Subject: Singing bird automaton mantel clock

Dear design office,

We sell clocks and automata to collectors and hotels, and customers keep asking for a new singing bird clock in the mid-nineteenth-century French taste. We want a mantel clock with a gilt case, a flowering tree and five birds. We expect to sell 24 a year.

One bird should sing, with its beak moving in time. One should travel at least 75 mm between two resting places, and a third should move in a way of its own. The song needs at least 50 notes, with trills of 7 a second and a gliding pitch, and should carry across a 5 m room. One winding should give at least 150 seconds of song. The clock should strike, run a week, and have a dial at least 65 mm across.

There must be no mains and no batteries. One key should wind everything, with no more than 1 N m at the hand. The display must be covered against dust but visible all round. Owners must be able to wind, start and stop the birds with the cover in place.

It has to stand on a shelf within 640 mm wide, 310 mm deep and 900 mm high, with the key in and any knobs included. Complete, it should weigh no more than 22 kg. It lives in heated rooms at 10 to 30 °C, where the air is dry in winter and damp in summer. A clockmaker must be able to reach the bird works without disturbing the tree.

Please aim for a works cost under €8,000 each, with no more than €6,000 spent on tooling that serves only this clock.

Our workshop turns, mills, cuts gears, works wood, prints, paints and assembles. Regular suppliers cover sheet metal, stampings, mouldings, every common kind of casting, springs, glass, plating, enamel, leather and textiles.

Kind regards,
Head of Products

**Design reasoning**

**What the song and the shelf demand**

At 24 a year and €6,000 for tooling, no piece can have a steel die or mould of its own. The 1 N m limit at the key and 150 s of song size the spring motor. The 310 mm depth decides where the bird works go.

I set one song to one 12 s turn of a cam shaft, at 5 rpm. It holds 58 notes, and a trill note takes 3.6°, or 8.3 notes a second.

**Where things go, and what loses**

| Choice | Taken | Alternative | Why it loses |
|---|---|---|---|
| Bird works | In a plinth under the case | In the case, behind the clock | The works are 168 mm deep and the case is hollow for 91 mm. Case, cover and base would grow to at least 330 mm deep |
| Voice | One whistle with a sliding piston | Eight fixed pipes | No glide, and eight 10 mm cams instead of two |
| Winding | 4:1 gear | Key on the spring's arbor | 2.8 N m at the hand |
| Fly drive, 17:1 | Worm | Spur pair | With a 12-leaf pinion the wheel has 204 teeth, 61 mm across at module 0.3. Its arbor lies 10 mm under the upper plate |
| Even pull | Stopwork | Fusee and chain | A cut cone, a chain and another arbor, against the cost aim |
| Gilt ornament | Lost wax | Die casting | Eight dies, against the tooling limit |

A bought oval glass dome, 472 × 190 × 700 mm, stands on the plinth's rim. The birds' key and stop knob are outside it.

**A spring motor that a hand can wind**

The bought mainspring is 25 × 0.6 mm and comes tight at 2.8 N m. Through 56:14 teeth the key needs 2.8 / 4 = 0.7 N m, or about 0.8 with friction. On the 30 mm bow that is 0.8 / 0.030 = 27 N from thumb and finger.

Geneva stopwork keeps four turns in use, from 2.7 to 1.6 N m. At 1.25 rpm they last 4 / 1.25 = 3.2 min, or 192 s. The barrel's tooth load is 2.8 / 0.0336 = 83 N, and the ratchet's click holds the arbor with 2.8 / 0.0119 = 235 N. Even if one 8 mm pivot took both in its 5 mm frame, the pressure would be 318 / 40 = 8 MPa.

The train steps up 4, 8, 6.25 and 17 times, so the fly turns at 4,250 rpm. The worm's helix is 21°, steep enough for its wheel to drive it at a friction of 0.3: tan 21° = 0.38, and 0.3 / cos 20° = 0.32 is needed.

**Wind for one whistle**

The crank moves the pump board 4 mm at 50 mm from its hinge. Each chamber sweeps 56 × (4 / 50) × 68² / 2 = 10 ml. Two chambers at 250 rpm give at most 86 ml/s, before losses.

A sprung reservoir smooths the flow. A 3.3 g brass weight on a 10 mm port spills the surplus at 0.032 N / 78.5 mm² = 4 mbar.

One cam times the notes and another slides the piston 15 mm. A twin of the note cam works the beak, so beak and voice agree.

**Five birds and their pull on the train**

Two birds sit still. One hops on a 50 mm arm through 120°, which is 2 × 50 × sin 60° = 87 mm from place to place. One tips 30° toward a pool. The singer turns its head 35° each way and moves beak, tail and wings.

| Axis | Needs | Gets |
|---|---|---|
| Cam shaft during a hop | 10 N mm × 8 / 25 mm = 3.2 N on a cam rising 22 mm/rad: 72 N mm | 1,600 / 4 = 400 N mm at the end of the run, before friction |
| Hop's return, 7 g bird in 0.8 s | About 0.25 N mm | 1.7 N mm from a blade spring |
| Bellows crank | 86 ml/s × 400 Pa / 26 rad/s = 1.3 N mm mean | 1,600 / 200 = 8 N mm, before friction |
| Head, wings, beak | About 1 N mm each, to be tested | The same cam shaft |
| Dipping bird | About 5 N mm, to be tested | The same cam shaft; its own weight brings it back |

The 6 mm cam shaft spans 235 mm. Under 3.2 N at mid-span it bends 0.07 mm, toward the whistle's valve lever. That is 7% of the valve's 1 mm lift, so its tappet nut must be set to clear the lever by more than this.

There are no cables or hoses. Steel rods and upright arbors rise in brass tubes, and the airways are bored in the bellows' maple spine.

**Materials and processes for two dozen a year**

| Pieces | Material | Process, and what it asks |
|---|---|---|
| Case, feet, apron, scrolls, side mounts | Brass CC754S, gilt | Lost wax; flat or hidden faces for the feeders. One rear foot serves both corners |
| Step under the case | Brass C260 | Cut strip, two bends a half |
| Plinth, deck | Plywood | Routed; bores for tubes and dowels from one side |
| Rockwork with trunk, stem | PA12 | Powder printed, hollow, painted |
| Bird bodies | Resin | Printed with feathers in relief |
| Wings, singer's tail | PA12 | Printed thin |
| 21 branches; leaves | Brass wire; fabric | Bent; cut and pressed hot |
| Plates, frames | Brass C260, 2 and 5 mm | Profile cut; pivot holes follow in a jig |
| Barrel, cams, most wheels | Brass C360 | Turned, then hobbed or milled |
| Arbors, pinions | Mostly steel C45 | Turned, hobbed |
| Ratchet, click, cam levers | 16MnCr5 | Milled, case-hardened where they rub |
| Bellows | Birch plywood, maple, leather | Cut and glued |
| Dial | Copper | Engraved, enamelled |

I buy the eight-day striking movement, mainspring, dome, door hinge, pins and most screws. The clock's winding squares are 3.5 mm, so I give the bird works the same square, and one key winds all three springs.

**Wood that moves, works that come out**

The bird works hang from the deck on five screws, and two dowels locate them. The second dowel sits in a slot, so the deck can swell without straining the plates. The barrel's teeth rise 10 mm into a pocket in the deck, which keeps the plinth low.

Assembly runs in this order:
1. Build barrel, train, bellows and levers onto the two plates.
2. Fit clock and rockwork to the case, and tie case, step and feet to the deck with four M4 rods.
3. Slide the upright arbors into their tubes, then raise the works onto the dowels.
4. Screw on the plinth's body and stop knob, and mount the dipping bird and the singer.
5. Set the push rods' tappets from below and close the bottom board.
6. Fit the stem, the hopping bird, the branches and the two perched birds, then lower the dome.

For service, the key, stop knob, eight board screws and four rim screws come out. The plinth's body then drops and the works lie open all round, with the tree untouched. These screws sit under a clock of 16 to 18 kg, so the glass dome must come off first and a bench cradle must carry the clock by its rim. The cradle is two halves of 15 mm plywood, bolted together round the plinth's waist and set on trestles 600 mm apart, high enough for the body to drop clear. Measured from the centres of the plinth's half rounds, its opening has a radius of 107 mm and the rim's bead one of 111 mm, so the bead overhangs the board by 4 mm all round. Each half is at least 100 mm wide and carries 18 × 9.81 / 2 = 88 N. Even with all of that at mid-span, the bending is 88 × 600 / 4 = 13,200 N mm and the stress 13,200 / (100 × 15² / 6) = 3.5 MPa, while birch plywood breaks above 30 MPa. The cradle isn't in the model yet, and must be load-tested before release.

**Check against the brief**

| Target | Verdict |
|---|---|
| 640 × 310 × 900 mm | Met: 579 × 277 × 800 mm with key and knob |
| 22 kg | Met on estimate, 16 to 18 kg; to be weighed |
| Five birds, three moving differently | Met |
| 75 mm travel | Met: 87 mm |
| 50 notes, trills of 7 a second, glide | Notes and glide met, with 58 notes. Trills not yet met: 8.3 a second at nominal speed, but late in the run they may fall below 7, to 8.3 × 0.77 = 6.4 if the full spring gives nominal speed |
| 150 s of song | Met: 192 s at nominal speed, at least 175 s with the fly set for the trills |
| Heard across 5 m | To be tested; five 10 mm holes in the bottom board let the sound out |
| Strikes, runs a week, 65 mm dial | Met: eight-day striking movement, 76 mm dial |
| No electricity, one key, 1 N m | No electricity and one key: met. 1 N m: met for the birds, at about 0.8 N m; to be tested on the bought clock's two springs |
| Covered, visible, birds worked from outside | Met |
| Works reached without disturbing the tree | To be tested: the layout allows it, but the cradle is still to be load-tested |
| 10 to 30 °C, dry and damp air | To be tested, leather and wood above all |
| €8,000 each, €6,000 tooling | Not costed, so quotes and workshop hours must be added up before release; served by lost wax, printing, the bought movement and stopwork instead of a fusee |

These trade-offs remain, and of them the slow trills and the clock's winding stay open. The fly's speed follows roughly the root of the torque, so the tempo falls by 1 − √(1.6 / 2.7), about a quarter, over a winding. Before release the fly's vanes must be sized by trial so that the last turn, at 1.6 N m, still gives 7 trill notes a second. The first then gives 7 / 0.77 = 9.1, which whistle and beak must follow, and a winding lasts at least 192 × 8.3 / 9.1 = 175 s. The model doesn't yet have the vanes sized by that trial. The birds do not stop by themselves after a song, and the clock does not set them off. The dome must come off to wind the clock itself. To clear the tree it rises at least 676 − 100 = 576 mm, so in a space 900 mm high the clock must first be drawn out. The buyer must still be asked whether owners can do that every week.

design.py (build123d, millimetres) builds the pieces and their assembly, and ends with product, the parts list, where each made piece names the folder of its shop programs. Its other words: bodies: what moves as one, the first standing still; joins: how the copies of a body hold; joints: a tree, each at 0 in the pose drawn; stops: copies that meet at the end of a range; loops: pins that close a linkage; couples: gears, screws, belts and cables; followers: pushed along until they touch; springs: their two ends; order: each copy with the way it comes from, and how far; show: about six seconds of the product at work; beside: lies by the product; pushed: stays until it is moved on; slings: cloth or cord fast to two bodies; bends: pressed aside as the other moves; yearly: how many are made in a year; spec: the ratings, loads, sizes and flows of such a product; drives: what moves each axis; tools: tool points with their payload; unit: two parts of one bought reducer or screw. Part 1 of 5:

FILE: design.py
"""Singing bird automaton mantel clock: gilt case, flowering tree and five birds on a plinth that holds the bird movement."""
import functools
import math

from build123d import *


# Plinth. Its plan is two half rounds PLINTH_RUN either side of the middle; radii count from their centres.
PLINTH_RUN = 141
PLINTH_BOTTOM, PLINTH_WAIST, PLINTH_TOP = 12, 84, 100
BELLY_R, WAIST_R, RIM_R = 131, 103, 111
ROOM_R, RIM_ROOM_R, TONGUE_R, TONGUE_H = 86, 84, 90, 3
BOARD_R, BOARD_T, SCREW_RING = 103, 5, 95
BOARD_TOP = PLINTH_BOTTOM + BOARD_T
BOARD_SCREWS = [(x, s * SCREW_RING) for x in (-110, 0, 110) for s in (-1, 1)] + [(s * (PLINTH_RUN + SCREW_RING), 0) for s in (-1, 1)]
HANGERS = [(-114, 12), (-114, 71), (-25, 12), (150, 72), (116, -37)]  # the bird movement hangs from the deck at these places
DECK_DOWELS, DECK_DOWEL_D, DECK_DOWEL_L, SPACER_SEAT = [(70, 14), (-45, 14)], 4, 24, 1  # they locate it, the second in a slot that lets the wood move
WOOD_SCREW_CLEAR, WOOD_SCREW_PILOT = 3.8, (2.5, 13)  # holes of the screws in deck and rim
BUN_FEET = [(sx * 166, sy * 85) for sy in (-1, 1) for sx in (-1, 1)]
BUN_D, BUN_TENON = 29, 10
DECK_R, DECK_Z, DECK_T, DECK_EDGE, VELVET_T, VELVET_HOLE_D = 89, 98, 15, 8, 1, 6
DECK_TOP = DECK_Z + DECK_T + VELVET_T
DOME_R, DOME_WALL, DOME_SPRING, DOME_H, BAND_H, BAND_T, BAND_PLAY, BAND_GAP = 95, 2, 280, 700, 10, 1, 0.05, 0.5

# Gilt case: half widths, half depths and heights above the table
STEP_X, STEP_Y, STEP_Z, STEP_TOP, STEP_T, STEP_GAP = 163, 66, 157, 192, 2, 0.1
FRIEZE_X, FRIEZE_Y, FRIEZE_Z = 148, 51, 213
CORNICE_Z, CASE_TOP, CORNICE_OUT, CASE_WALL = 261, 278, 7, 3.5
PANEL_X, PANEL_Z0, PANEL_Z1, PANEL_SINK, GROUND_T = 137, 221, 256, 2.5, 0.5
DIAL_Z, DIAL_D, OPENING_D, BEZEL_D, RING_R, ARCH_R = 263, 76, 93, 97, 51, 58
SCROLL_EYES = [(119, 238), (85, 238)]
TIE_RODS = [(sx * 153, sy * 56) for sy in (-1, 1) for sx in (-1, 1)]
ROCK_SCREWS = [(sx * 128, sy * 28) for sy in (-1, 1) for sx in (-1, 1)]
APRON_SCREWS = [(-50, 167), (50, 167), (0, 185)]
SIDE_SCREW_Y, SIDE_SCREW_Z = 7, 166
VOLUTE = (167, 133)

# Upright axes of the birds
HOP, HOP_Z, HOP_REACH, HOP_SWING = (12, 18), 456, 50, 120
SINGER, SINGER_Z, SINGER_FACING, WING_ROD_OFFSET = (98, 8), 303, -45, 11
WING_ROD = (SINGER[0] + WING_ROD_OFFSET, SINGER[1] + WING_ROD_OFFSET)
DIPPER, DIPPER_Z, DIP_ARM, DIP_SWING = (-93, 10), 309, 11, 30
DIP_ROD = (DIPPER[0] - DIP_ARM, DIPPER[1])
HEAD_SWING, BEAK_SWING, WING_SWING, TAIL_SWING = 35, 34, 12, 5
ARBOR_D, POST_D, ROD_D, ROD_TUBE_D, TUBE_WALL = 3, 5, 1.2, 2.5, 0.5
RISERS = [(HOP, POST_D), (SINGER, POST_D), (WING_ROD, ROD_TUBE_D), (DIP_ROD, ROD_TUBE_D)]
GLUE_PLAY, TRUNK_TOP, STEM_SOCKET_D, STEM_SOCKET = 0.1, 432, 16, 10

MOUNT_THREAD, STUD_THREAD, TIE_THREAD = (3.8, 4.6), (3.2, 4), (9.5, 11.5)  # depth of the thread, and of the hole under it
M2_CLOSE, M3_CLEAR, M3_CLOSE, M4_CLEAR, M3_THREAD, M3_DRILLED = 2.2, 3.4, 3.2, 4.5, 7, 9  # holes for screws; depths of a blind thread

BOTTOM = (Align.CENTER, Align.CENTER, Align.MIN)


def polar(r, angle, centre=(0, 0)):
    return centre[0] + r * math.cos(math.radians(angle)), centre[1] + r * math.sin(math.radians(angle))


def toward(a, b):
    return math.degrees(math.atan2(b[1] - a[1], b[0] - a[0]))


def outline(*points, on=Plane.XY):
    """A closed sketch through points (u, v); a point (u, v, mid_u, mid_v) is reached by an arc through mid."""
    edges = []
    for a, b in zip(points, points[1:] + points[:1]):
        if math.dist(a[:2], b[:2]) > 1e-6:
            edges.append(Edge.make_three_point_arc(a[:2], b[2:], b[:2]) if len(b) == 4 else Edge.make_line(a[:2], b[:2]))
    face = Face(Wire(edges))
    return on * (face if face.normal_at().Z > 0 else -face)


def section(*points):
    """Half the section (radius, height) of a turned piece."""
    return outline(*points, on=Plane.XZ)


def peg(at, along, d, length):
    """A round from a point along a direction: a hole, a pin or a boss."""
    return Solid.make_cylinder(d / 2, length, Plane(origin=at, z_dir=along))


def drilled(at, along, d, depth):
    """A blind hole whose full diameter goes to depth, with the drill's point."""
    plane = Plane(origin=at, z_dir=along)
    return plane * Solid.revolve(section((0, -1), (d / 2, -1), (d / 2, depth), (0, depth + 0.3 * d)), 360, Axis.Z)


def tapped(at, along, d, pitch, thread, depth):
    """A blind tapped hole: the thread at its major diameter, and the core hole under it."""
    core = (d - pitch) / 2
    return Plane(origin=at, z_dir=along) * Solid.revolve(section((0, -1), (d / 2, -1), (d / 2, thread), (core, thread), (core, depth), (0, depth + 0.6 * core)), 360, Axis.Z)


def slab(x0, x1, y0, y1, z0, z1):
    return Solid.make_box(x1 - x0, y1 - y0, z1 - z0, Plane(origin=(x0, y0, z0)))


def eased(rows, steps):
    """Rows filled in along a smooth curve through the given ones."""
    ends = [[2 * a - b for a, b in zip(rows[0], rows[1])], *rows, [2 * a - b for a, b in zip(rows[-1], rows[-2])]]
    out = []
    for four in zip(ends, ends[1:], ends[2:], ends[3:]):
        for t in (k / steps for k in range(steps)):
            out.append([b + t * (c - a + t * (2 * a - 5 * b + 4 * c - d + t * (3 * (b - c) + d - a))) / 2 for a, b, c, d in zip(*four)])
    return out + [list(rows[-1])]


def ring_through(points):
    return Wire([Edge.make_spline(points, periodic=True, parameters=list(range(len(points) + 1)))])


def limb(rows, across=(0, 1, 0), steps=2, ribs=(0, 0)):
    """A loft of oval sections along a curve. Rows: x, y, z, half width, half size along across. Ribs: number and height of flutes."""
    rows = eased(rows, steps)
    count = max(8, 4 * ribs[0])
    rings = []
    for k, (*at, wide, high) in enumerate(rows):
        heading = (Vector(rows[min(k + 1, len(rows) - 1)][:3]) - Vector(rows[max(k - 1, 0)][:3])).normalized()
        side = heading.cross(Vector(across)).normalized()
        up = side.cross(heading)
        turns = [2 * math.pi * i / count for i in range(count)]
        rings.append(ring_through([Vector(at) + (up * (high * math.cos(t)) + side * (wide * math.sin(t))) * (1 + ribs[1] * math.cos(ribs[0] * t)) for t in turns]))
    return Solid.make_loft(rings)


def stem_of(*rows, y=0, rise=1.2, steps=2):
    """A chased stem of an ornament in the plane at y. Rows: x, z, half width."""
    return limb([(x, y, z, w, rise + 0.9 * w) for x, z, w in rows], steps=steps)


def curl(centre, r0, r1, a0, a1, w0, w1, y=0, rise=1.2):
    """A stem that winds in from radius r0 at angle a0 to r1 at a1."""
    n = math.ceil(abs(a1 - a0) / 30)
    return stem_of(*[(*polar(r0 + (r1 - r0) * k / n, a0 + (a1 - a0) * k / n, centre), w0 + (w1 - w0) * k / n) for k in range(n + 1)], y=y, rise=rise, steps=1)


def frond(root, angle, length, width, sweep=0, y=0, rise=1.0):
    """An acanthus lobe or petal, from its root along an angle, swept aside by so many degrees at its tip."""
    shape = ((0, 0.45), (0.25, 0.75), (0.55, 1), (0.8, 0.8), (1, 0.3))
    return stem_of(*[(*polar(length * t, angle + sweep * t, root), max(width / 2 * f, 0.7)) for t, f in shape], y=y, rise=rise, steps=1)


def bead(centre, r, y=0):
    return Solid.make_sphere(r, Plane(origin=(centre[0], y, centre[1]), x_dir=(0, 1, 0), z_dir=(1, 0, 0.13)))


def rosette(centre, r, petals=5, turn=0, y=0):
    return [bead(centre, 0.62 * r, y - 0.2)] + [bead(polar(0.72 * r, turn + 360 * k / petals, centre), 0.47 * r, y - 0.1) for k in range(petals)]


# ---------------------------------------------------------------- plinth and dome

BELLY = [(110, PLINTH_BOTTOM), (BELLY_R, 41, 125.5, 23), (119, 62, 127.5, 53), (WAIST_R, PLINTH_WAIST, 107.5, 71)]
RIM = [(WAIST_R, PLINTH_WAIST), (106.5, 91, 104, 88), (106.5, PLINTH_TOP, RIM_R, 95.5)]
KEY_HOLE_D = 9
STOP_X, STOP_Z, STOP_HOLE_D = 137, 60, 9
REBATE_R, DECK_SEAT_R, TONGUE_PLAY, BOARD_PILOT = BOARD_R + 0.5, DECK_R + VELVET_T + 0.2, 0.2, (2, 17)
RIM_SCREWS, RIM_SCREW_Z, RIM_SCREW_WELL = [polar(s * SCREW_RING, a, (s * PLINTH_RUN, 0)) for s in (-1, 1) for a in (-60, 60)], PLINTH_WAIST - 10, 8


def oval_ring(*profile):
    """A moulding of this section, run round the plinth's plan."""
    with BuildPart() as ring:
        for s in (1, -1):
            face = outline(*profile, on=Plane(origin=(s * PLINTH_RUN, 0, 0), x_dir=(0, -s, 0), z_dir=(-s, 0, 0)))
            revolve(face, Axis((s * PLINTH_RUN, 0, 0), (0, 0, 1)), 180)
            extrude(face, 2 * PLINTH_RUN, dir=(-s, 0, 0))
    return ring.part


def oval(r, z=0, run=PLINTH_RUN):
    return outline((-run, -r), (run, -r), (run, r, run + r, 0), (-run, r), (-run, -r, -run - r, 0), on=Plane.XY.offset(z))


def make_plinth_body():
    """Four screws hold it under the rim: with it off, the bird movement lies open all round."""
    with BuildPart() as body:
        add(oval_ring((ROOM_R, BOARD_TOP), (REBATE_R, BOARD_TOP), (REBATE_R, PLINTH_BOTTOM), *BELLY,
                      (TONGUE_R, PLINTH_WAIST), (TONGUE_R, PLINTH_WAIST - TONGUE_H), (ROOM_R, PLINTH_WAIST - TONGUE_H)))
        add(peg((PLINTH_RUN, *KEY), (1, 0, 0), KEY_HOLE_D, BELLY_R), mode=Mode.SUBTRACT)
        add(peg((STOP_X, 0, STOP_Z), (0, 1, 0), STOP_HOLE_D, BELLY_R), mode=Mode.SUBTRACT)
        add([drilled((x, y, BOARD_TOP), (0, 0, 1), *BOARD_PILOT) for x, y in BOARD_SCREWS], mode=Mode.SUBTRACT)
        add([peg((*at, BOARD_TOP), (0, 0, 1), d, top - BOARD_TOP) for at in RIM_SCREWS for d, top in ((RIM_SCREW_WELL, RIM_SCREW_Z), (WOOD_SCREW_CLEAR, PLINTH_WAIST))], mode=Mode.SUBTRACT)
    return body.part


def make_plinth_rim():
    seat, tongue = DECK_SEAT_R, PLINTH_WAIST - TONGUE_H + TONGUE_PLAY
    with BuildPart() as rim:
        add(oval_ring((RIM_ROOM_R, tongue), (TONGUE_R - TONGUE_PLAY, tongue), (TONGUE_R - TONGUE_PLAY, PLINTH_WAIST), *RIM, (seat, PLINTH_TOP), (seat, DECK_Z), (RIM_ROOM_R, DECK_Z)))
        add([drilled((*at, PLINTH_WAIST), (0, 0, 1), *WOOD_SCREW_PILOT) for at in RIM_SCREWS], mode=Mode.SUBTRACT)
    return rim.part


BUN_SECTION = [(0, 0), (BUN_D / 2 - 5, 0), (BUN_D / 2 - 5, 10, BUN_D / 2, 5), (BUN_D / 2 - 5, PLINTH_BOTTOM), (BUN_TENON / 2 - 0.05, PLINTH_BOTTOM),
               (BUN_TENON / 2 - 0.05, BOARD_TOP - 1), (BUN_TENON / 2 - 0.6, BOARD_TOP - 0.5), (0, BOARD_TOP - 0.5)]


def make_bun_foot():
    with BuildPart() as foot:
        revolve(section(*BUN_SECTION))
    return foot.part


def pad(r, z0, z1, edge):
    with BuildPart() as cushion:
        extrude(oval(r, z0), z1 - z0)
        fillet(cushion.edges().group_by(Axis.Z)[-1], edge)
    return cushion.part


BARREL_POCKET, POCKET_DEPTH = (159, 202, -28, 28), 12


def make_deck():
    x0, x1, y0, y1 = BARREL_POCKET
    with BuildPart() as deck:
        add(pad(DECK_R, DECK_Z, DECK_Z + DECK_T, DECK_EDGE))
        with BuildSketch(Plane.XY.offset(DECK_Z)):
            with Locations(((x0 + x1) / 2, (y0 + y1) / 2)):
                RectangleRounded(x1 - x0, y1 - y0, 6)
        extrude(amount=POCKET_DEPTH, mode=Mode.SUBTRACT)
        add([peg((*at, DECK_Z), (0, 0, 1), d + GLUE_PLAY, DECK_T) for at, d in RISERS], mode=Mode.SUBTRACT)
        add([peg((*at, DECK_Z), (0, 0, 1), M4_CLEAR, DECK_T) for at in TIE_RODS], mode=Mode.SUBTRACT)
        add([peg((*at, DECK_Z), (0, 0, 1), PILLAR_D + GLUE_PLAY, SPACER_SEAT) for at in HANGERS], mode=Mode.SUBTRACT)
        add([drilled((*at, DECK_Z), (0, 0, 1), *WOOD_SCREW_PILOT) for at in HANGERS], mode=Mode.SUBTRACT)
        add([peg((*at, DECK_Z), (0, 0, 1), DECK_DOWEL_D + GLUE_PLAY, DECK_DOWEL_L / 2) for at in DECK_DOWELS], mode=Mode.SUBTRACT)
    return deck.part


def make_velvet():
    with BuildPart() as velvet:
        add(pad(DECK_R + VELVET_T, DECK_Z, DECK_TOP, DECK_EDGE + VELVET_T))
        add(pad(DECK_R, DECK_Z - 1, DECK_Z + DECK_T, DECK_EDGE), mode=Mode.SUBTRACT)
        add([peg((*at, DECK_Z), (0, 0, 1), VELVET_HOLE_D, 20) for at in TIE_RODS + [at for at, _ in RISERS]], mode=Mode.SUBTRACT)
    return velvet.part


def dome_shape(wall):
    """Straight up to DOME_SPRING, then closing as an ellipse."""
    half, r, rise = PLINTH_RUN + DOME_R - wall, DOME_R - wall, DOME_H - wall - DOME_SPRING
    rows = [(z, half, r) for z in range(-(wall > 0), DOME_SPRING - 20, 56)]
    for angle in (0, 8, 16, 24, 32, 40, 48, 56, 64, 71, 77, 82, 86, 89):
        c, s = polar(1, angle)
        rows.append((DOME_SPRING + rise * s, half * c, r * math.sqrt(1 - s ** 4)))
    return Solid.make_loft([oval(b, z, a - b).outer_wire() for z, a, b in rows])


def make_dome():
    with BuildPart() as dome:
        add(dome_shape(0))
        add(dome_shape(DOME_WALL), mode=Mode.SUBTRACT)
    return dome.part


def make_dome_band():
    with BuildPart() as band:
        extrude(oval(DOME_R + BAND_PLAY + BAND_T), BAND_H)
        extrude(oval(DOME_R + BAND_PLAY), BAND_H, mode=Mode.SUBTRACT)
        add(slab(-BAND_GAP / 2, BAND_GAP / 2, 0, RIM_R, 0, BAND_H), mode=Mode.SUBTRACT)
    return band.part


# ---------------------------------------------------------------- gilt case

def step_half(holes):
    """Half of the burnished step: a strip with two square bends."""
    with BuildPart() as half:
        with BuildSketch(Plane.XY.offset(STEP_Z)):
            RectangleRounded(2 * STEP_X, 2 * STEP_Y, 2 * STEP_T)
            RectangleRounded(2 * (STEP_X - STEP_T), 2 * (STEP_Y - STEP_T), STEP_T, mode=Mode.SUBTRACT)
        extrude(amount=STEP_TOP - STEP_Z)
        add(slab(-200, 200, -STEP_GAP, 100, STEP_Z, STEP_TOP), mode=Mode.SUBTRACT)
        add(peg((-200, -SIDE_SCREW_Y, SIDE_SCREW_Z), (1, 0, 0), M3_CLEAR, 400), mode=Mode.SUBTRACT)
        for x, z in holes:
            add(peg((x, 0, z), (0, -1, 0), M3_CLEAR, 100), mode=Mode.SUBTRACT)
    return half.part


def make_step_front():
    return step_half(APRON_SCREWS)


def make_step_back():
    return step_half([])


# Mouldings: how far each stands out from the frieze, and its height
BASE_MOULD = [(15, STEP_TOP), (15, 195), (13, 195), (13, 196.5), (6, 207, 11, 203), (4.5, 207), (4.5, 209.5), (0, FRIEZE_Z + 2, 1.3, 211.5)]
CORNICE_MOULD = [(0, CORNICE_Z), (1.5, CORNICE_Z), (1.5, 263), (4, 269, 2.1, 266.3), (4, 273), (CORNICE_OUT, 274), (CORNICE_OUT, 276.5), (5.5, CASE_TOP)]
DENTIL_PITCH, GUILLOCHE_PITCH = 5, 22


def moulded(profile, half_x=FRIEZE_X, half_y=FRIEZE_Y):
    """A block whose four sides have this moulding, mitred at the corners."""
    sides = []
    for half, plane in ((half_x, Plane.XZ), (half_y, Plane.YZ)):
        points = [(p[0] + half, p[1], *((p[2] + half, p[3]) if len(p) == 4 else ())) for p in profile]
        with BuildPart() as side:
            extrude(outline((0, points[0][1]), *points, (0, points[-1][1]), on=plane), 200, both=True)
            mirror(about=Plane.YZ if plane == Plane.XZ else Plane.XZ)
        sides.append(side.part)
    return sides[0] & sides[1]


@functools.cache
def case_room():
    """The hollow of the case, open below."""
    inner_y = FRIEZE_Y - PANEL_SINK - 3
    with BuildPart() as room:
        add(moulded([(12, STEP_TOP - 10), (12, STEP_TOP), (0, FRIEZE_Z - 3), (0, CASE_TOP - CASE_WALL)], FRIEZE_X - CASE_WALL, inner_y))
        with BuildPart(mode=Mode.PRIVATE) as vault:
            add(peg((0, -inner_y, DIAL_Z), (0, 1, 0), 2 * (ARCH_R - CASE_WALL), 2 * inner_y))
            split(bisect_by=Plane.XY.offset(DIAL_Z))
        add(vault.part)
        for x, y in TIE_RODS:  # corner blocks, which key the case into the step
            with BuildSketch(Plane.XY.offset(STEP_TOP - 3)):
                with Locations((x + math.copysign(1.4, x), y + math.copysign(1.4, y))):
                    RectangleRounded(12.8, 12.8, 3)
            extrude(amount=20, mode=Mode.SUBTRACT)
    return room.part


def panel_face(play=0):
    with BuildSketch() as face:
        with Locations((PANEL_X / 2, (PANEL_Z0 + PANEL_Z1) / 2)):
            Rectangle(PANEL_X - 2 * play, PANEL_Z1 - PANEL_Z0 - 2 * play)
        with Locations((0, DIAL_Z)):
            Circle(RING_R + play, mode=Mode.SUBTRACT)
    return face.sketch.face()


def case_holes():
    """Drilled after casting: place, direction, diameter."""
    holes = [((*at, CASE_TOP - 10), (0, 0, 1), d + 1.8) for at, d in RISERS] + [((*at, CASE_TOP - 10), (0, 0, 1), M3_CLEAR) for at in ROCK_SCREWS]
    return holes + [((s * x, -FRIEZE_Y + 12, z), (0, -1, 0), 2.4) for x, z in SCROLL_EYES for s in (-1, 1)]


@functools.cache
def case_casting():
    front = Plane.XZ.offset(FRIEZE_Y)
    lift = ARCH_R - CASE_TOP
    with BuildPart() as case:
        add(moulded(BASE_MOULD + CORNICE_MOULD))
        arch = [(z + lift, FRIEZE_Y + out) for out, z in ((0, 268), (4, 269), (4, 273), (CORNICE_OUT, 274), (CORNICE_OUT, 276.5), (5.5, CASE_TOP))]
        with BuildPart(mode=Mode.PRIVATE) as barrel:
            revolve(outline((0, -FRIEZE_Y), *[(r, -y) for r, y in arch], *arch[::-1], (0, FRIEZE_Y), on=Plane.XY.offset(DIAL_Z)), Axis((0, 0, DIAL_Z), (0, 1, 0)))
            split(bisect_by=Plane.XY.offset(269))
        add(barrel.part)
        for plane in (front, Plane.XZ.offset(-FRIEZE_Y).rotated((0, 0, 180))):
            with BuildSketch(Plane(origin=plane.z_dir * FRIEZE_Y, x_dir=plane.x_dir, z_dir=plane.z_dir)):  # seats of the two bezels
                with Locations((0, DIAL_Z)):
                    Circle(BEZEL_D / 2 + 0.3)
            extrude(amount=10, mode=Mode.SUBTRACT)
        with BuildSketch(front):  # sunk panels
            add(panel_face())
            mirror(about=Plane.YZ)
        extrude(amount=-PANEL_SINK, mode=Mode.SUBTRACT)
        with BuildSketch(front.offset(2.8)):  # dentils under the cornice and round the arch
            with Locations([(s * x, 271) for x in range(60, FRIEZE_X + 3, DENTIL_PITCH) for s in (-1, 1)]):
                Rectangle(1.8, 3)
            with Locations((0, DIAL_Z)):
                with PolarLocations(271.2 + lift, 25, 24, 132, endpoint=True):
                    Rectangle(2.6, 1.8)
        extrude(amount=2, mode=Mode.SUBTRACT)
        with BuildSketch(front.offset(-0.8)):  # beaded frames of the panels
            with Locations([(s * x, z) for z, first in ((PANEL_Z0 - 3, 32), (PANEL_Z1 + 2.5, 56)) for x in range(first, PANEL_X + 6, 6) for s in (-1, 1)]):
                SlotOverall(4, 2)
            with Locations([(s * (PANEL_X + 4), z) for z in range(PANEL_Z0 + 3, PANEL_Z1, 6) for s in (-1, 1)]):
                SlotOverall(4, 2, rotation=90)
        extrude(amount=2, mode=Mode.SUBTRACT)
        with BuildPart(mode=Mode.PRIVATE) as guilloche:  # running ornament of the base moulding
            with BuildSketch(front):
                for x in range(-6 * GUILLOCHE_PITCH, 6 * GUILLOCHE_PITCH + 1, GUILLOCHE_PITCH):
                    with Locations((x, 201.5)):
                        SlotOverall(9, 6)
                        Circle(1.4, mode=Mode.SUBTRACT)
                with Locations([((k + 0.5) * GUILLOCHE_PITCH + dx, 201.5) for k in range(-7, 7) for dx in (-2.2, 2.2)]):
                    SlotOverall(7, 1.8, rotation=55)
            extrude(amount=20)
            add(moulded([(11.8, 196.5), (4.8, 207, 9.8, 203)]), mode=Mode.SUBTRACT)
        add(guilloche.part, mode=Mode.SUBTRACT)
        for x, y in TIE_RODS:
            add(slab(x - 8, x + 8, y - 8, y + 8, STEP_TOP - 3, STEP_TOP))
        with BuildSketch(Plane.XY.offset(STEP_TOP)):
            Rectangle(2 * STEP_X, 2 * STEP_Y)
            RectangleRounded(2 * (STEP_X - STEP_T - 0.2), 2 * (STEP_Y - STEP_T - 0.2), 3, mode=Mode.SUBTRACT)
        extrude(amount=-3, mode=Mode.SUBTRACT)
        add(case_room(), mode=Mode.SUBTRACT)
        add(peg((0, -100, DIAL_Z), (0, 1, 0), OPENING_D, 200), mode=Mode.SUBTRACT)
    return case.part


def make_case():
    with BuildPart() as case:
        add(case_casting())
        add([peg(at, along, d, 60) for at, along, d in case_holes()], mode=Mode.SUBTRACT)
        add([tapped((x, y, STEP_TOP - 3), (0, 0, 1), 4, 0.7, *TIE_THREAD) for x, y in TIE_RODS], mode=Mode.SUBTRACT)
    return case.part


def make_panel_ground():
    with BuildPart() as ground:
        with BuildSketch():
            add(panel_face(0.3))
            with Locations(SCROLL_EYES):
                Circle(1.2, mode=Mode.SUBTRACT)
        extrude(amount=GROUND_T)
    return ground.part


def relief(parts, both_sides=False):
    """Stems and beads cast as one, with a flat back at y = 0."""
    with BuildPart() as cast:
        add(parts)
        add(slab(-300, 300, -0.3, 20, 0, 400), mode=Mode.SUBTRACT)
        if both_sides:
            add(slab(-300, 0, -20, 20, 0, 400), mode=Mode.SUBTRACT)
            mirror(about=Plane.YZ)
    return cast.part.translate((0, 0.3, 0))


@functools.cache
def scroll_casting():
    outer, inner = SCROLL_EYES
    parts = [curl(outer, 14.6, 6, 200, 640, 1.7, 1.2), curl(inner, 15.2, 6.5, 150, -290, 1.9, 1.2),
             stem_of((40, 224.5, 0.8), (50, 225, 1.3), (60, 229, 1.7), (67, 237, 2.2), (72.6, 246.5, 1.7)),
             stem_of((93, 250.5, 1.0), (100, 245, 1.6), (103.5, 237, 2.0), (107, 230.5, 1.0)),
             frond((67, 238), 135, 10, 3.5, -10), frond((66, 236), -45, 14, 4.5, 25), frond((59, 229), 150, 15, 6.5, 20), frond((52, 225.5), 140, 10, 4.5, 30),
             frond((102, 241), 75, 13, 4.5, -20), frond((103, 236), -105, 12, 4, -15), frond((126, 245.5), 35, 9, 3.5, 20), frond((128, 228), -30, 8, 3.5, -15),
             frond((76, 250), 165, 11, 4, 10), *rosette((59, 247), 5.5, turn=20)]
    for eye, turn in ((outer, 16), (inner, 40)):
        parts += [bead(eye, 4.9, -1.2)] + [frond(polar(2, turn + 72 * k, eye), turn + 72 * k, 9.5, 4.4, 18) for k in range(5)]
    return relief(parts)


def make_scroll_right():
    with BuildPart() as panel:
        add(scroll_casting())
        add([tapped((x, 0, z), (0, -1, 0), 2, 0.4, *STUD_THREAD) for x, z in SCROLL_EYES], mode=Mode.SUBTRACT)
    return panel.part


def make_scroll_left():
    with BuildPart() as panel:
        add(mirror(make_scroll_right(), Plane.YZ, mode=Mode.PRIVATE))
    return panel.part


@functools.cache
def apron_casting():
    half = [stem_of((87, 163, 1.5), (80, 156.5, 2.2), (68, 156.5, 2.6), (56, 163.5, 3.6), (43, 172, 3.4), (29, 177, 2.6), (17, 174, 2.2), (11.5, 165, 2), (13.5, 156, 1.8), (21, 154, 1.5)),
            bead((22, 157.5), 3.6), bead((85, 171), 4.6), curl((85, 168), 7, 6, -60, 110, 1.6, 1.3),
            frond((87, 161), 22, 18, 6, -18), frond((87, 162), 58, 12, 5, -30), frond((40, 173), -32, 24, 11, 0, rise=2.6), frond((54, 166), 25, 11, 4, 25),
            stem_of((29, 175, 1.2), (38, 168, 1.8), (43, 158, 2.4), (41, 147, 2.2), (34, 139, 1.8), (22, 136.5, 1.3)),
            bead((42.5, 158), 4.3), bead((40, 146), 3.6), bead((33, 139.5), 3.2), bead((26, 131.5), 2.2),
            *[stem_of((-3, z, 1.2), (reach / 2, z + 0.4, 1.5), (reach, z, 1.2)) for z, reach in ((149.5, 41), (143, 37), (137, 24), (131, 26))],
            *[stem_of((x, 130, 1), (x + 0.5, 142, 1.3), (x, 154, 1)) for x in (7, 18)], bead((7.3, 143.3), 3), bead((18.3, 149.3), 3), bead((18.2, 137), 2.8), bead((29, 146.3), 3.1),
            frond((2, 151), 70, 22, 5.5, 12), frond((3, 175), 15, 15, 6, 10), frond((8, 183), 5, 21, 8, 8), frond((8, 190), 25, 17, 7, 25), frond((3, 196), 55, 14, 6, 15),
            *rosette((11.5, 194), 8, turn=10), *rosette((17, 182), 6.5, turn=40)]
    middle = [frond((0, 149), 90, 28, 8, rise=1.6), frond((0, 192), 90, 18, 7), bead((0, 185), 7.4, -0.4), bead((0, 137), 3), bead((0, 149.5), 3.4)]
    return relief(half + middle, both_sides=True)


def make_apron():
    with BuildPart() as apron:
        add(apron_casting())
        add([tapped((x, 0, z), (0, -1, 0), 3, 0.5, *MOUNT_THREAD) for x, z in APRON_SCREWS], mode=Mode.SUBTRACT)
    return apron.part


FOOT_FACE, FOOT_BACK = -STEP_Y - 2, -STEP_Y + 16


@functools.cache
def foot_casting():
    y = FOOT_FACE + 0.4
    with BuildPart() as foot:
        extrude(outline((147, DECK_TOP), (170, DECK_TOP), (182, 146, 185, 128), (167, STEP_Z, 176, 153), (138, STEP_Z), (138, 147), (148, 127, 146, 138), on=Plane.XZ.offset(-FOOT_FACE)), FOOT_FACE - FOOT_BACK)
        extrude(outline((142, STEP_Z), (104, STEP_Z), (93, 150, 97, 155), (95, 143), (142, 138, 118, 143), on=Plane.XZ.offset(-FOOT_FACE)), -6)
        add([curl(VOLUTE, 19, 7, 130, -330, 2.7, 1.8, y, 2.2), *rosette(VOLUTE, 7.2, y=y),
             stem_of((108, 155, 1.2), (130, 156.5, 2.2), (152, 156, 2.6), (170, 155.5, 2.8), (182, 147, 2.6), (187, 136, 1.4), y=y),
             frond((150, 149), 178, 34, 7, 4, y, 2), frond((124, 150), 178, 33, 7.5, 4, y, 1.6), frond((118, 145), 188, 28, 5.5, 8, y), frond((136, 143), 190, 21, 6, 14, y),
             frond((150, 143), 205, 17, 7, 25, y, 2), bead((92, 139), 3.2, y), bead((117, 137.5), 2.8, y), bead((141, 132), 3.4, y),
             frond((180, 146), 5, 12, 6, -30, y), frond((168, 119), -8, 18, 4.5, 18, y)])
        with BuildSketch(Plane.XZ.offset(-FOOT_BACK)) as hollow:
            add(outline((158, 118), (168, 118), (178.5, 144, 180.8, 129), (166, 153, 173.5, 150), (158, 153)))
            fillet(hollow.vertices(), 2.5)
        extrude(amount=FOOT_BACK - FOOT_FACE - 4, mode=Mode.SUBTRACT)
        add(slab(0, STEP_X + 0.15, -STEP_Y - 0.15, 0, STEP_Z, 200), mode=Mode.SUBTRACT)
        add(slab(0, 300, -100, 0, 0, DECK_TOP), mode=Mode.SUBTRACT)
    return foot.part


def make_foot_right():
    with BuildPart() as foot:
        add(foot_casting())
        add(peg((*TIE_RODS[1], DECK_TOP), (0, 0, 1), M4_CLEAR, STEP_Z - DECK_TOP), mode=Mode.SUBTRACT)
    return foot.part


def make_foot_left():
    with BuildPart() as foot:
        add(mirror(make_foot_right(), Plane.YZ, mode=Mode.PRIVATE))
    return foot.part


REAR_FOOT_T, REAR_VOLUTE = 12, (149, 131)
REAR_PAD, REAR_PAD_T, REGISTER_H = 22, 4, 2  # sole and cap reach under both walls of the step, and a register fits between them


@functools.cache
def rear_foot_casting():
    """Alike on both faces, so that it serves either corner; x = 0 is its tie rod."""
    centre, y = (REAR_VOLUTE[0] - TIE_RODS[1][0], REAR_VOLUTE[1]), 0.4 - REAR_FOOT_T / 2
    with BuildPart() as foot:
        extrude(outline((-13, DECK_TOP), (6, DECK_TOP), (8, 144, 14, 130), (12, STEP_Z, 8, 151), (-36, STEP_Z), (-36, 153), (-20, 139, -25, 149), (-13, DECK_TOP, -21, 125), on=Plane.XZ), REAR_FOOT_T / 2)
        add([curl(centre, 14, 6, 120, -300, 2.2, 1.6, y, 1.4), *rosette(centre, 5, y=y), frond((-6, 151), 176, 27, 6, -4, y)])
        mirror(about=Plane.XZ)
        with BuildSketch(Plane.XY.offset(DECK_TOP), Plane.XY.offset(STEP_Z - REAR_PAD_T)):
            RectangleRounded(REAR_PAD, REAR_PAD, 2)
        extrude(amount=REAR_PAD_T)
        with BuildSketch(Plane.XY.offset(STEP_Z)):
            RectangleRounded(*[2 * (wall - STEP_T - rod - 0.3) for wall, rod in zip((STEP_X, STEP_Y), TIE_RODS[3])], STEP_T)
        extrude(amount=REGISTER_H)
    return foot.part


def make_foot_rear():
    with BuildPart() as foot:
        add(rear_foot_casting())
        add(peg((0, 0, DECK_TOP), (0, 0, 1), M4_CLEAR, STEP_Z + REGISTER_H - DECK_TOP), mode=Mode.SUBTRACT)
    return foot.part


@functools.cache
def side_mount_casting():
    with BuildPart() as mount:
        with BuildSketch(Plane.YZ.offset(STEP_X)):
            with Locations((0, SIDE_SCREW_Z)):
                RectangleRounded(2 * SIDE_SCREW_Y + 9, 9, 1.5)
        extrude(amount=6.5)
        add([stem_of((166, 165, 2.4), (170, 152, 3.4), (178, 140, 4), (190, 132, 3.6), (203, 131, 2.4), (213, 132, 1.4)),
             frond((172, 148), -10, 19, 7, -15), frond((184, 135), -45, 19, 8, 15), bead((197, 125), 4.6), frond((203, 130), -55, 13, 3.5, 10), bead((211, 120), 2.8), bead((214, 132), 3.2)])
        add(slab(100, STEP_X, -20, 20, 100, 200), mode=Mode.SUBTRACT)
    return mount.part


def make_side_mount():
    with BuildPart() as mount:
        add(side_mount_casting())
        add([tapped((STEP_X, s * SIDE_SCREW_Y, SIDE_SCREW_Z), (1, 0, 0), 3, 0.5, *MOUNT_THREAD) for s in (-1, 1)], mode=Mode.SUBTRACT)
    return mount.part


# ---------------------------------------------------------------- rockwork and trunk

ROCK_X, ROCK_Y, ROCK_WALL, POOL = 151, 54, 4, (-73, 10)
DIPPER_LEG_Z, DIPPER_LEG_D, DIPPER_LEG_OVER = 281, 4, 2.4
# Skyline: x, height
SKYLINE = [(-156, 282), (-146, 287), (-132, 292), (-117, 291), (-100, 290), (-84, 296), (-70, 305), (-56, 316), (-42, 327), (-20, 331), (0, 332), (20, 331),
           (42, 327), (58, 324), (72, 320), (84, 302), (100, 296), (116, 298), (130, 297), (144, 289), (156, 281)]
# Trunk: height, centre x, centre y, half width, half depth
TRUNK = [(312, 1, 8, 54, 42), (326, 1, 8, 47, 38), (340, -1, 9, 40, 33), (353, 5, 10, 34, 30), (367, 8, 10, 34, 29), (385, 15, 11, 36, 29),
         (398, 25, 12, 36, 28), (412, 33, 13, 38, 27), (423, 36, 14, 38, 26), (TRUNK_TOP, 36, 14, 36, 24)]
STUB = [(-8, 4, 366, 14, 14), (-22, 2, 373, 11, 11), (-34, 0, 376, 7.5, 7.5), (-49, 0, 372, 6.5, 6.5), (-66, 0, 370, 6.5, 6.5), (-77, 0, 371, 6.8, 6.8), (-81, 0, 371.5, 3.5, 3.5)]
KNOTHOLE = [(16, 380), (-6, 342, 1, 363), (10, 338, 0, 333), (16, 380, 15.5, 357)]
# Stones and dead leaves: x, y, z, length, width, thickness, turn, lean
STONES = [(-128, -30, 291, 30, 20, 12, 20, 10), (-112, -40, 286, 24, 15, 11, -30, -8), (-132, 8, 289, 22, 26, 12, 50, 0), (-56, -12, 316, 16, 18, 24, 10, 20), (-40, -10, 338, 18, 24, 22, 35, -25),
          (56, -22, 319, 20, 18, 16, 25, 15), (73, -4, 320, 20, 20, 14, -20, -15), (74, -32, 300, 22, 16, 16, 40, 30), (108, -30, 293, 24, 17, 13, -15, 10), (128, -20, 294, 23, 24, 16, 34, -10),
          (126, -42, 286, 20, 13, 11, 5, 0), (-75, 36, 297, 28, 18, 14, 25, 15), (64, 34, 312, 24, 18, 16, -35, 20), (126, 30, 289, 22, 20, 12, 10, 0)]
PLANTS = [((-84, -42, 290), 35, 30), ((-72, -36, 306), -5, 26), ((-66, -40, 300), -35, 20), ((50, -38, 312), 70, 20), ((52, -38, 312), 20, 22), ((48, -38, 312), 125, 16), ((104, -42, 290), 60, 18), ((108, -43, 289), 10, 22)]


def rock_height(x, y, rough=1.0):
    (x0, z0), (x1, z1) = next(pair for pair in zip(SKYLINE, SKYLINE[1:]) if x <= pair[1][0])
    crest = z0 + (z1 - z0) * (x - x0) / (x1 - x0)
    edge = max(CASE_TOP + 4, DIAL_Z + math.sqrt(max((ARCH_R + 5) ** 2 - x * x, 0)))
    fall = min(abs(y) / ROCK_Y, 1) ** 2.6
    lumps = math.sin(0.31 * x + 2 * math.sin(0.17 * y)) * math.cos(0.29 * y + 1.7 * math.sin(0.13 * x)) + 0.6 * math.sin(0.53 * x + 0.41 * y)
    pool = 13 * math.exp(-(math.dist((x, y), POOL) / 15) ** 2)
    return max(crest * (1 - fall) + edge * fall + 2.4 * rough * lumps * (1 - 0.7 * fall) - pool, edge)


def mound(sink, rough, step):
    """All that lies under the rockwork's surface, lowered by sink."""
    xs = [-156 + step * k for k in range(312 // step + 1)]
    ys = [-60 + step * k for k in range(120 // step + 1)]
    rings = []
    for x in xs:
        top = [(x, y, rock_height(x, y, rough) - sink) for y in ys]
        corners = [top[-1], (x, ys[-1], DIAL_Z), (x, ys[0], DIAL_Z), top[0]]
        rings.append(Wire([Edge.make_spline(top, parameters=list(range(len(ys)))), *(Edge.make_line(a, b) for a, b in zip(corners, corners[1:]))]))
    return Solid.make_loft(rings)


def trunk_shape(wall=0):
    """The trunk with its furrowed bark, or with a wall the smooth hollow in it."""
    rings, count = [], 12 if wall else 88
    rows = eased([(311, 1, 8, 44, 38), *TRUNK[1:-2]] if wall else TRUNK, 2)
    for z, x, y, a, b in rows:
        points = []
        for k in range(count):
            t = 2 * math.pi * k / count + math.pi / 2
            bark = -wall or 1.5 * math.sin(22 * t + 2.2 * math.sin(0.11 * z + 5 * t)) + 1.3 * math.sin(5 * t + 0.06 * z)
            points.append((x + (a + bark) * math.cos(t), y + (b + bark) * math.sin(t), z))
        rings.append(ring_through(points))
    return Solid.make_loft(rings)


def stone(x, y, z, length, width, thick, turn, lean):
    levels = ((-0.5, 0.7), (0.05, 1), (0.5, 0.55))
    corners = ((0, 1), (55, 0.85), (125, 1.05), (185, 0.95), (240, 0.9), (300, 1.05))
    rings = [Wire.make_polygon([(u * length * f / 2, v * width * f / 2, h * thick) for u, v in (polar(r, a) for a, r in corners)]) for h, f in levels]
    return Solid.make_loft(rings, ruled=True).moved(Location((x, y, z), (0, lean, turn)))


def make_rockwork():
    with BuildPart() as rock:
        with BuildSketch(Plane.XY.offset(CASE_TOP)):
            RectangleRounded(2 * ROCK_X, 2 * ROCK_Y, 5)
        extrude(amount=80)
        add(mound(0, 1, 6), mode=Mode.INTERSECT)
        add(trunk_shape())
        add(limb(STUB, ribs=(7, 0.08)))
        add([stone(*row) for row in STONES])
        add([frond((x, z), angle, length, 8, -35, y, 1.5) for (x, y, z), angle, length in PLANTS])
        with BuildPart(mode=Mode.PRIVATE) as hollow:
            add(slab(-118, 118, -ROCK_Y + 8, ROCK_Y - 8, CASE_TOP - 1, 360))
            add(mound(ROCK_WALL + 7, 0, 12), mode=Mode.INTERSECT)
            add(peg((*DIPPER, CASE_TOP - 2), (0, 0, 1), 12, 40), mode=Mode.SUBTRACT)
        add(hollow.part, mode=Mode.SUBTRACT)
        add(trunk_shape(7), mode=Mode.SUBTRACT)
        add(peg((0, -100, DIAL_Z), (0, 1, 0), 2 * ARCH_R + 0.8, 200), mode=Mode.SUBTRACT)
        extrude(outline(*KNOTHOLE, on=Plane.XZ), 50, mode=Mode.SUBTRACT)
        add([peg((*at, CASE_TOP), (0, 0, 1), d + 0.6, 160) for at, d in RISERS], mode=Mode.SUBTRACT)
        add(peg((*HOP, TRUNK_TOP - STEM_SOCKET), (0, 0, 1), STEM_SOCKET_D + 0.3, 20), mode=Mode.SUBTRACT)
        add(peg((*DIPPER, DIPPER_LEG_Z), (0, 0, 1), DIPPER_LEG_D + 0.2, 40), mode=Mode.SUBTRACT)
        add([peg((*at, CASE_TOP), (0, 0, 1), 2.3, 8) for at in ROCK_SCREWS], mode=Mode.SUBTRACT)
    return rock.part


# ---------------------------------------------------------------- birds
# The plumage is modelled in relief and painted

PLUMAGE, QUILLS = (14, 0.035), (8, 0.1)  # number and height of the feathers' ridges on a body and on a folded wing


def eyes(x, y, z, r=1.1):
    return [Solid.make_sphere(r, Plane(origin=(x, s * y, z))) for s in (-1, 1)]


PERCH_D = 3


def make_tree_bird():
    """Faces +x, and sits on a perch along x."""
    with BuildPart() as bird:
        add(limb([(-26, 0, 17, 0.8, 4.5), (-19, 0, 14.5, 1.6, 3.6), (-11, 0, 12, 5, 5.5), (-2, 0, 11, 8, 8), (7, 0, 12, 7.5, 7.5),
                  (13, 0, 14.5, 6, 6), (18, 0, 15.5, 5, 5), (22.5, 0, 15.5, 1.9, 1.9), (28, 0, 15, 0.6, 0.6)], ribs=PLUMAGE))
        add([limb([(8, s * 5.5, 13, 1.5, 1), (3, s * 7, 13, 4.6, 2), (-5, s * 6.6, 13.5, 4.6, 2), (-12, s * 4.8, 14.5, 3, 1.6), (-19, s * 3.8, 17, 0.9, 0.8)], ribs=QUILLS) for s in (-1, 1)])
        add(eyes(18, 4.2, 17.3))
        extrude(outline((-2.8, 5), (-2.8, 0), (2.8, 0, 0, -2.8), (2.8, 5), on=Plane.YZ), 4, both=True)
        add(peg((-5, 0, 0), (1, 0, 0), PERCH_D + 0.2, 10), mode=Mode.SUBTRACT)
    return bird.part


DIP_ROOF, DIP_SLOT, DIP_PIN_D, DIP_PIN_SEAT = 3.2, 4.6, 2, 2.04


def dip_roof(x):
    """Height above the pivot of the face in the bird that the rod lifts."""
    lean = math.radians(DIP_SWING / 2)
    return DIP_ROOF / math.cos(lean) - x * math.tan(lean)


def make_dipping_bird():
    """Faces +x with its head down; the origin is its pivot."""
    with BuildPart() as bird:
        add(limb([(-29, 0, 17, 2.4, 3.4), (-21, 0, 10, 8.5, 8), (-10, 0, 3, 13, 12), (1, 0, -0.5, 12, 11.5), (9.5, 0, -2.5, 8.6, 8.6),
                  (15.5, 0, -4.5, 6.6, 6.6), (20, 0, -7.5, 3, 3), (24, 0, -11, 0.7, 0.7)], ribs=PLUMAGE))
        add([limb([(5, s * 8, 1, 2, 1.2), (-1, s * 10.4, 2.5, 7, 2.6), (-11, s * 10.4, 6, 7.5, 2.8), (-20, s * 7.4, 11.5, 4.5, 2.2), (-28, s * 4.4, 18, 1, 0.9)], ribs=QUILLS) for s in (-1, 1)])
        add([limb([(-25, -0.8, 14, 2, 2.4), (-34, -1.4, 23, 1.8, 3), (-42, -2, 30, 1.3, 2.4), (-50, -2.6, 37, 0.6, 0.9)]),
             limb([(-26, 1, 13.6, 1.5, 2), (-35, 2.2, 21.5, 1.3, 2.6), (-42, 3.2, 26, 1.1, 2.2), (-49, 4, 29, 0.6, 0.9)])])
        add(eyes(16.5, 5.2, -3))
        extrude(outline((3.5, dip_roof(3.5)), (-15, dip_roof(-15)), (-30, -18), (3.5, -18), on=Plane.XZ), DIP_SLOT / 2, both=True, mode=Mode.SUBTRACT)
        add(peg((0, -20, 0), (0, 1, 0), DIP_PIN_D + 0.25, 40), mode=Mode.SUBTRACT)
    return bird.part


def make_dipper_leg():
    height = DIPPER_Z - DIPPER_LEG_Z
    with BuildPart() as leg:
        Cylinder(DIPPER_LEG_D / 2, height + DIPPER_LEG_OVER, align=BOTTOM)
        add(peg((0, -5, height), (0, 1, 0), DIP_PIN_SEAT, 10), mode=Mode.SUBTRACT)
    return leg.part


# The singer faces -y
NECK_Z, HEAD_Z, HEAD_R, POST_TOP, HEAD_TUBE_TOP = 20, 27, 6.8, 18, 23.4
BEAK_PIVOT, BEAK_RAISED, BEAK_T, BEAK_WIRE_D = (-3, HEAD_Z), 65, 1, 0.8
TAIL_PIVOT, TAIL_T, STIRRUP = (5.2, 8), 1.6, (10.9, 17)
WING_HINGE, WING_T, KNUCKLE = (6, 14.8), 1.2, (3, 8)
BIRD_PIN_D, BIRD_PIN_PLAY, BEAK_HOLE_D = 1, 0.25, 1.2


def make_singer_body():
    rod_y = WING_ROD_OFFSET * math.sqrt(2)
    with BuildPart() as body:
        add(limb([(0, -10.5, 12, 2, 2), (0, -8, 11.8, 6.2, 6.6), (0, -3, 11, 9.3, 9.8), (0, 4, 10.5, 9.8, 10.3), (0, 11, 10, 8.2, 8.7), (0, 18, 9, 5.8, 6.2), (0, 23, 8.5, 3.4, 3.6)], across=(1, 0, 0), ribs=PLUMAGE))
        with Locations((0, 0, 14)):
            Cone(7.6, 6, NECK_Z - 14, align=BOTTOM)
        add(slab(-15, 15, -15, 30, NECK_Z, 30), mode=Mode.SUBTRACT)
        add([peg((0, 0, -1), (0, 0, 1), POST_D + 0.2, POST_TOP + 1), peg((0, 0, 0), (0, 0, 1), ARBOR_D + 0.6, 30), peg((0, rod_y, -1), (0, 0, 1), ROD_TUBE_D + 0.2, 8)], mode=Mode.SUBTRACT)
        add([slab(-2.3, 2.3, 3.3, 30, 6, 11), slab(-15, 15, STIRRUP[1] - 2, 30, 6.6, 11)], mode=Mode.SUBTRACT)  # room for tail and stirrup
        add(peg((-15, *TAIL_PIVOT), (1, 0, 0), BIRD_PIN_D + 0.1, 30), mode=Mode.SUBTRACT)
        x, z = WING_HINGE
        for s in (-1, 1):
            add(slab(*sorted((s * (x - 1.8), s * 15)), KNUCKLE[0] - 0.3, KNUCKLE[1] + 0.3, z - 1.9, 30), mode=Mode.SUBTRACT)
            add(peg((s * x, -1.5, z), (0, 1, 0), BIRD_PIN_D + 0.1, 30), mode=Mode.SUBTRACT)
    return body.part


def on_bill(along, across):
    """A point (y, z) from the beak's pivot: along the bill, and across it toward the crown."""
    c, s = polar(1, BEAK_RAISED)
    return -c * along + s * across, s * along + c * across


def beak_arm(y):
    """The underside of the beak's inner arm, which the wire lifts."""
    return -1 - y * math.tan(math.radians(BEAK_SWING / 2))


def make_singer_head():
    side = Plane.YZ.shift_origin((0, *BEAK_PIVOT))
    with BuildPart() as head:
        revolve(section((0, NECK_Z + 0.4), (5.6, NECK_Z + 0.4), (HEAD_R, HEAD_Z, 6.5, 23.5), (0, HEAD_Z + HEAD_R, *polar(HEAD_R, 45, (0, HEAD_Z)))))
        add(limb([(0, BEAK_PIVOT[0] + y, HEAD_Z + z, r, r + 0.2) for (y, z), r in ((on_bill(3, 2.6), 2.6), (on_bill(7, 2.4), 1.8), (on_bill(11, 2), 1.1), (on_bill(15.5, 1.9), 0.5))], across=(1, 0, 0), steps=1))
        add([Solid.make_sphere(1.1, Plane(origin=(s * 5.3, -1, HEAD_Z + 3.4))) for s in (-1, 1)])
        extrude(outline((-9, -3.5), (8.2, -3.5), (8.3, 1.5), (5.8, 5.2), on_bill(2.2, 1.2), on_bill(20, 1.2), on=side), BEAK_T / 2 + 0.25, both=True, mode=Mode.SUBTRACT)
        add(peg((0, 0, NECK_Z), (0, 0, 1), ARBOR_D + 0.15, 4), mode=Mode.SUBTRACT)
        add(peg((-10, *BEAK_PIVOT), (1, 0, 0), BIRD_PIN_D + 0.1, 20), mode=Mode.SUBTRACT)
    return head.part


def make_lower_beak():
    """Its inner arm outweighs the bill, and shuts it."""
    with BuildPart() as beak:
        extrude(outline((0.6, 1.45), on_bill(1.8, 1), on_bill(11.5, 1), on_bill(11.5, 0.3), on_bill(2, -0.9), (0.4, -1.45, -1.45, -0.4), (1.5, beak_arm(1.5)), (7, beak_arm(7)), (7.3, 1, 7.6, -1)), BEAK_T)
        Cylinder(BEAK_HOLE_D / 2, 3, mode=Mode.SUBTRACT)
    return beak.part


def make_singer_tail():
    (y, z), (horn_x, horn_y) = TAIL_PIVOT, STIRRUP
    horn_top = WING_HINGE[1] - WING_T / 2
    with BuildPart() as tail:
        add(peg((-2, y, z), (1, 0, 0), 3.2, 4))
        add([slab(-1.9, 1.9, y, 26, z - TAIL_T / 2, z + TAIL_T / 2), slab(-horn_x, horn_x, horn_y - 0.9, horn_y + 0.9, z - TAIL_T / 2, z + TAIL_T / 2)])
        for s in (-1, 1):  # the stirrup's horns lift the wings
            with BuildPart(mode=Mode.PRIVATE) as horn:
                revolve(section((0, z - TAIL_T / 2), (1, z - TAIL_T / 2), (1, horn_top - 1), (0, horn_top, *polar(1, 45, (0, horn_top - 1)))))
            add(horn.part.translate((s * horn_x, horn_y, 0)))
        fan = Plane(origin=(0, 25, z), x_dir=(1, 0, 0), z_dir=(0, *polar(1, 68)))
        extrude(outline((-2.6, -0.5), (2.6, -0.5), (6.5, 12), (2.2, 13.5, 4.8, 14.4), (-2.2, 13.5, 0, 15.5), (-6.5, 12, -4.8, 14.4), on=fan), 0.6, both=True)
        add(peg((-3, y, z), (1, 0, 0), BIRD_PIN_D + BIRD_PIN_PLAY, 6), mode=Mode.SUBTRACT)
    return tail.part


def make_wing_left():
    """The origin is on its hinge."""
    y0, y1 = KNUCKLE
    with BuildPart() as wing:
        extrude(outline((1, y0), (6, y0), (17, 17, 13.8, 7.5), (14, 19.5, 16.2, 19), (10.5, 20.5, 12.7, 21.4), (7, 20.5, 8.8, 21.9), (3.8, 19, 5, 20.7), (3.8, y1), (1, y1)), WING_T / 2, both=True)
        add(peg((0, y0, 0), (0, 1, 0), 3, y1 - y0))
        for root, tip in (((10, 8), (14, 19)), ((8, 9), (10.5, 20)), ((6, 10), (7, 20))):  # partings of the flight feathers
            with BuildSketch(Plane.XY.offset(WING_T / 2)):
                SlotCenterPoint(((root[0] + tip[0]) / 2, (root[1] + tip[1]) / 2), tip, 0.6)
            extrude(amount=-0.3, mode=Mode.SUBTRACT)
        add(peg((0, 0, 0), (0, 1, 0), BIRD_PIN_D + BIRD_PIN_PLAY, y1 + 0.1), mode=Mode.SUBTRACT)
    return wing.part

def make_wing_right():
    with BuildPart() as wing:
        add(mirror(make_wing_left(), Plane.YZ, mode=Mode.PRIVATE))
    return wing.part


# ---------------------------------------------------------------- tree

# Stem: x, y, z, radius
STEM = [(*HOP, TRUNK_TOP, 13), (*HOP, 446, 11.5), (*HOP, 465, 11), (13, 18, 485, 9.5), (16, 18, 503, 9), (22, 18, 524, 9.5), (27, 19, 545, 7), (35, 20, 570, 6), (42, 20, 595, 5.5), (43, 20, 622, 4.5)]
HOP_HUB_D, HOP_HUB_H = 10, 10
BRANCH_BEND = 6
# Branches: diameter, and the points of the bends from the socket in the stem outward
BRANCHES = {
    "low left back": (3, [(8, 24, 447), (-7, 48, 448), (-69, 52, 449), (-89, 32, 457), (-106, 10, 483), (-109, 0, 520)]),
    "low left": (3, [(8, 12, 441), (-9, -12, 441), (-54, -35, 445), (-86, -45, 448), (-105, -45, 441)]),
    "low front": (2.5, [(13, 11, 443), (17, -25, 440), (40, -40, 442), (71, -36, 444)]),
    "low right": (3, [(18, 21, 450), (38, 30, 455), (63, 15, 467), (80, -5, 452), (96, -20, 442), (110, -25, 425)]),
    "right": (3, [(14, 18, 498), (44, 30, 503), (76, 25, 504), (112, 5, 500)]),
    "long right": (2.5, [(19, 18, 517), (46, 5, 518), (79, -5, 521), (106, -5, 552), (110, 0, 577), (115, 5, 601), (136, 5, 606)]),
    "right back": (3, [(22, 17, 526), (44, 38, 524), (62, 46, 535), (76, 40, 551), (96, 25, 563)]),
    "left perch": (3, [(32, 20, 556), (2, 15, 555), (-55, 15, 554), (-92, 15, 554)]),
    "middle left": (2.5, [(28, 20, 546), (1, -10, 548), (-55, -25, 553), (-77, -30, 532), (-101, -25, 530)]),
    "middle front": (2.5, [(17, 19, 506), (6, -20, 511), (-14, -45, 524), (-49, -50, 532)]),
    "leader": (2.5, [(41, 20, 588), (17, 10, 588), (-7, 5, 600), (-9, 5, 630), (-3, 10, 655), (19, 10, 676)]),
    "upper left": (3, [(35, 19, 566), (11, 36, 564), (-25, 36, 567), (-27, 25, 591), (-30, 15, 629), (-55, 10, 626), (-56, 10, 648)]),
    "top perch": (3, [(43, 21, 616), (42, 8, 626), (43, -12, 626)]),
    "upper right": (2.5, [(41, 20, 598), (59, 10, 603), (63, 10, 627), (76, 10, 640)]),
    "upper front": (2.5, [(37, 21, 578), (34, -15, 583), (42, -40, 591), (74, -45, 592)]),
    "upper front left": (2.5, [(43, 21, 607), (21, -8, 613), (-8, -30, 620), (-50, -30, 622)]),
    "front right": (2.5, [(25, 19, 535), (28, -20, 545), (55, -45, 563)]),
    "low back": (2.5, [(12, 17, 478), (26, 52, 479), (66, 66, 478), (98, 56, 479)]),
    "back left": (2.5, [(19, 17, 511), (6, 55, 499), (-36, 66, 487)]),
    "top back": (2.5, [(38, 19, 583), (45, 52, 590), (76, 52, 607), (102, 38, 617)]),
    "front": (2.5, [(14, 19, 490), (19, -25, 494), (50, -52, 502), (82, -52, 494)]),
}
KNOTS = {**dict.fromkeys(["low left back", "low left", "low front", "low right", "leader", "top perch", "upper right", "upper front", "top back"], 12), "upper front left": 8.5}  # they deepen these sockets
PERCHES = ["left perch", "top perch"]
STALK_D, STALK_LAP, STALK_BEND, MIDRIB = 1, 5, 2, 15
STALKS = [(40, 22), (40, 33), (40, 46), (80, 22), (80, 33), (80, 46)]  # angle to the branch, length
LEAVES = {"small": (25, 17), "medium": (31, 21), "large": (38, 26)}  # length, width
LEAF_T, LEAF_FOLD, FOLD_R = 0.5, 36, 0.55
FLORETS, FLORET_R = [(6, 6.5), (7, -6.5), (15, 7.5), (16, -7), (21, 0)], 3.8
# Sprigs on each branch: leaf, straight of the branch, mm along it, lapped outward, degrees round the branch, stalk, roll of the leaf
SPRIGS = {
    "low left back": [("medium pale", 1, 23, 0, 270, 2, 245), ("medium olive", 1, 34, 1, 210, 0, 155), ("blossom", 1, 36, 1, 50, 0, 140), ("small olive", 1, 39, 0, 220, 4, 105),
        ("medium olive", 1, 39, 0, 340, 1, 215), ("medium pale", 2, 6, 0, 130, 5, 200), ("medium brown", 2, 18, 0, 230, 3, 160), ("large olive", 2, 26, 1, 350, 1, 5),
        ("large olive", 3, 8, 1, 90, 5, 300), ("large olive", 3, 20, 1, 310, 0, 25), ("medium olive", 3, 21, 0, 250, 1, 135), ("small pale", 4, 25, 1, 30, 0, 275),
        ("small pale", 4, 31, 1, 280, 1, 355), ("small olive", 4, 33, 1, 120, 3, 45)],
    "low left": [("medium olive", 0, 23, 1, 170, 3, 350), ("large olive", 1, 5, 0, 210, 3, 150), ("small pale", 1, 19, 0, 300, 0, 70), ("blossom", 1, 44, 1, 60, 0, 305),
        ("medium brown", 2, 14, 0, 220, 1, 125), ("large olive", 2, 16, 0, 150, 2, 210), ("medium pale", 2, 28, 1, 110, 3, 285), ("medium pale", 2, 30, 1, 350, 1, 20),
        ("medium olive", 3, 7, 0, 90, 4, 260), ("large olive", 3, 9, 1, 100, 1, 245)],
    "low front": [("small pale", 1, 16, 1, 40, 0, 105), ("large olive", 2, 11, 1, 20, 3, 100), ("small pale", 2, 29, 1, 150, 0, 25)],
    "low right": [("medium pale", 0, 19, 1, 10, 5, 140), ("medium pale", 1, 5, 0, 200, 5, 65), ("medium pale", 1, 13, 0, 230, 5, 245), ("medium olive", 2, 16, 1, 260, 4, 315),
        ("blossom", 2, 19, 0, 0, 0, 175), ("medium olive", 2, 21, 0, 180, 5, 150), ("medium olive", 3, 8, 0, 230, 5, 240), ("large olive", 3, 17, 1, 270, 3, 310),
        ("medium pale", 4, 9, 1, 200, 3, 285), ("medium pale", 4, 9, 1, 30, 3, 115), ("medium pale", 4, 21, 1, 150, 0, 30)],
    "right": [("medium pale", 0, 23, 1, 10, 0, 150), ("medium olive", 1, 3, 0, 240, 4, 270), ("medium olive", 1, 21, 1, 130, 4, 65), ("blossom", 2, 30, 1, 160, 0, 345),
        ("medium pale", 2, 38, 1, 190, 1, 315), ("small pale", 2, 40, 1, 30, 0, 125), ("medium pale", 2, 40, 1, 310, 3, 300)],
    "long right": [("medium pale", 0, 23, 1, 80, 2, 90), ("medium brown", 1, 25, 1, 150, 0, 30), ("small olive", 2, 24, 1, 140, 1, 55), ("blossom", 2, 38, 1, 30, 1, 140),
        ("small pale", 3, 9, 1, 80, 0, 50), ("small pale", 3, 13, 1, 270, 3, 260), ("small pale", 3, 19, 1, 0, 4, 115), ("medium brown", 4, 7, 1, 140, 0, 355),
        ("blossom", 4, 15, 1, 250, 1, 260), ("blossom", 5, 7, 0, 300, 0, 240), ("blossom", 5, 11, 1, 320, 0, 225), ("small olive", 5, 15, 1, 120, 3, 95),
        ("small pale", 5, 17, 1, 220, 0, 285)],
    "right back": [("medium pale", 2, 4, 0, 230, 5, 85), ("medium olive", 2, 9, 1, 230, 1, 135), ("medium olive", 2, 19, 1, 250, 0, 310)],
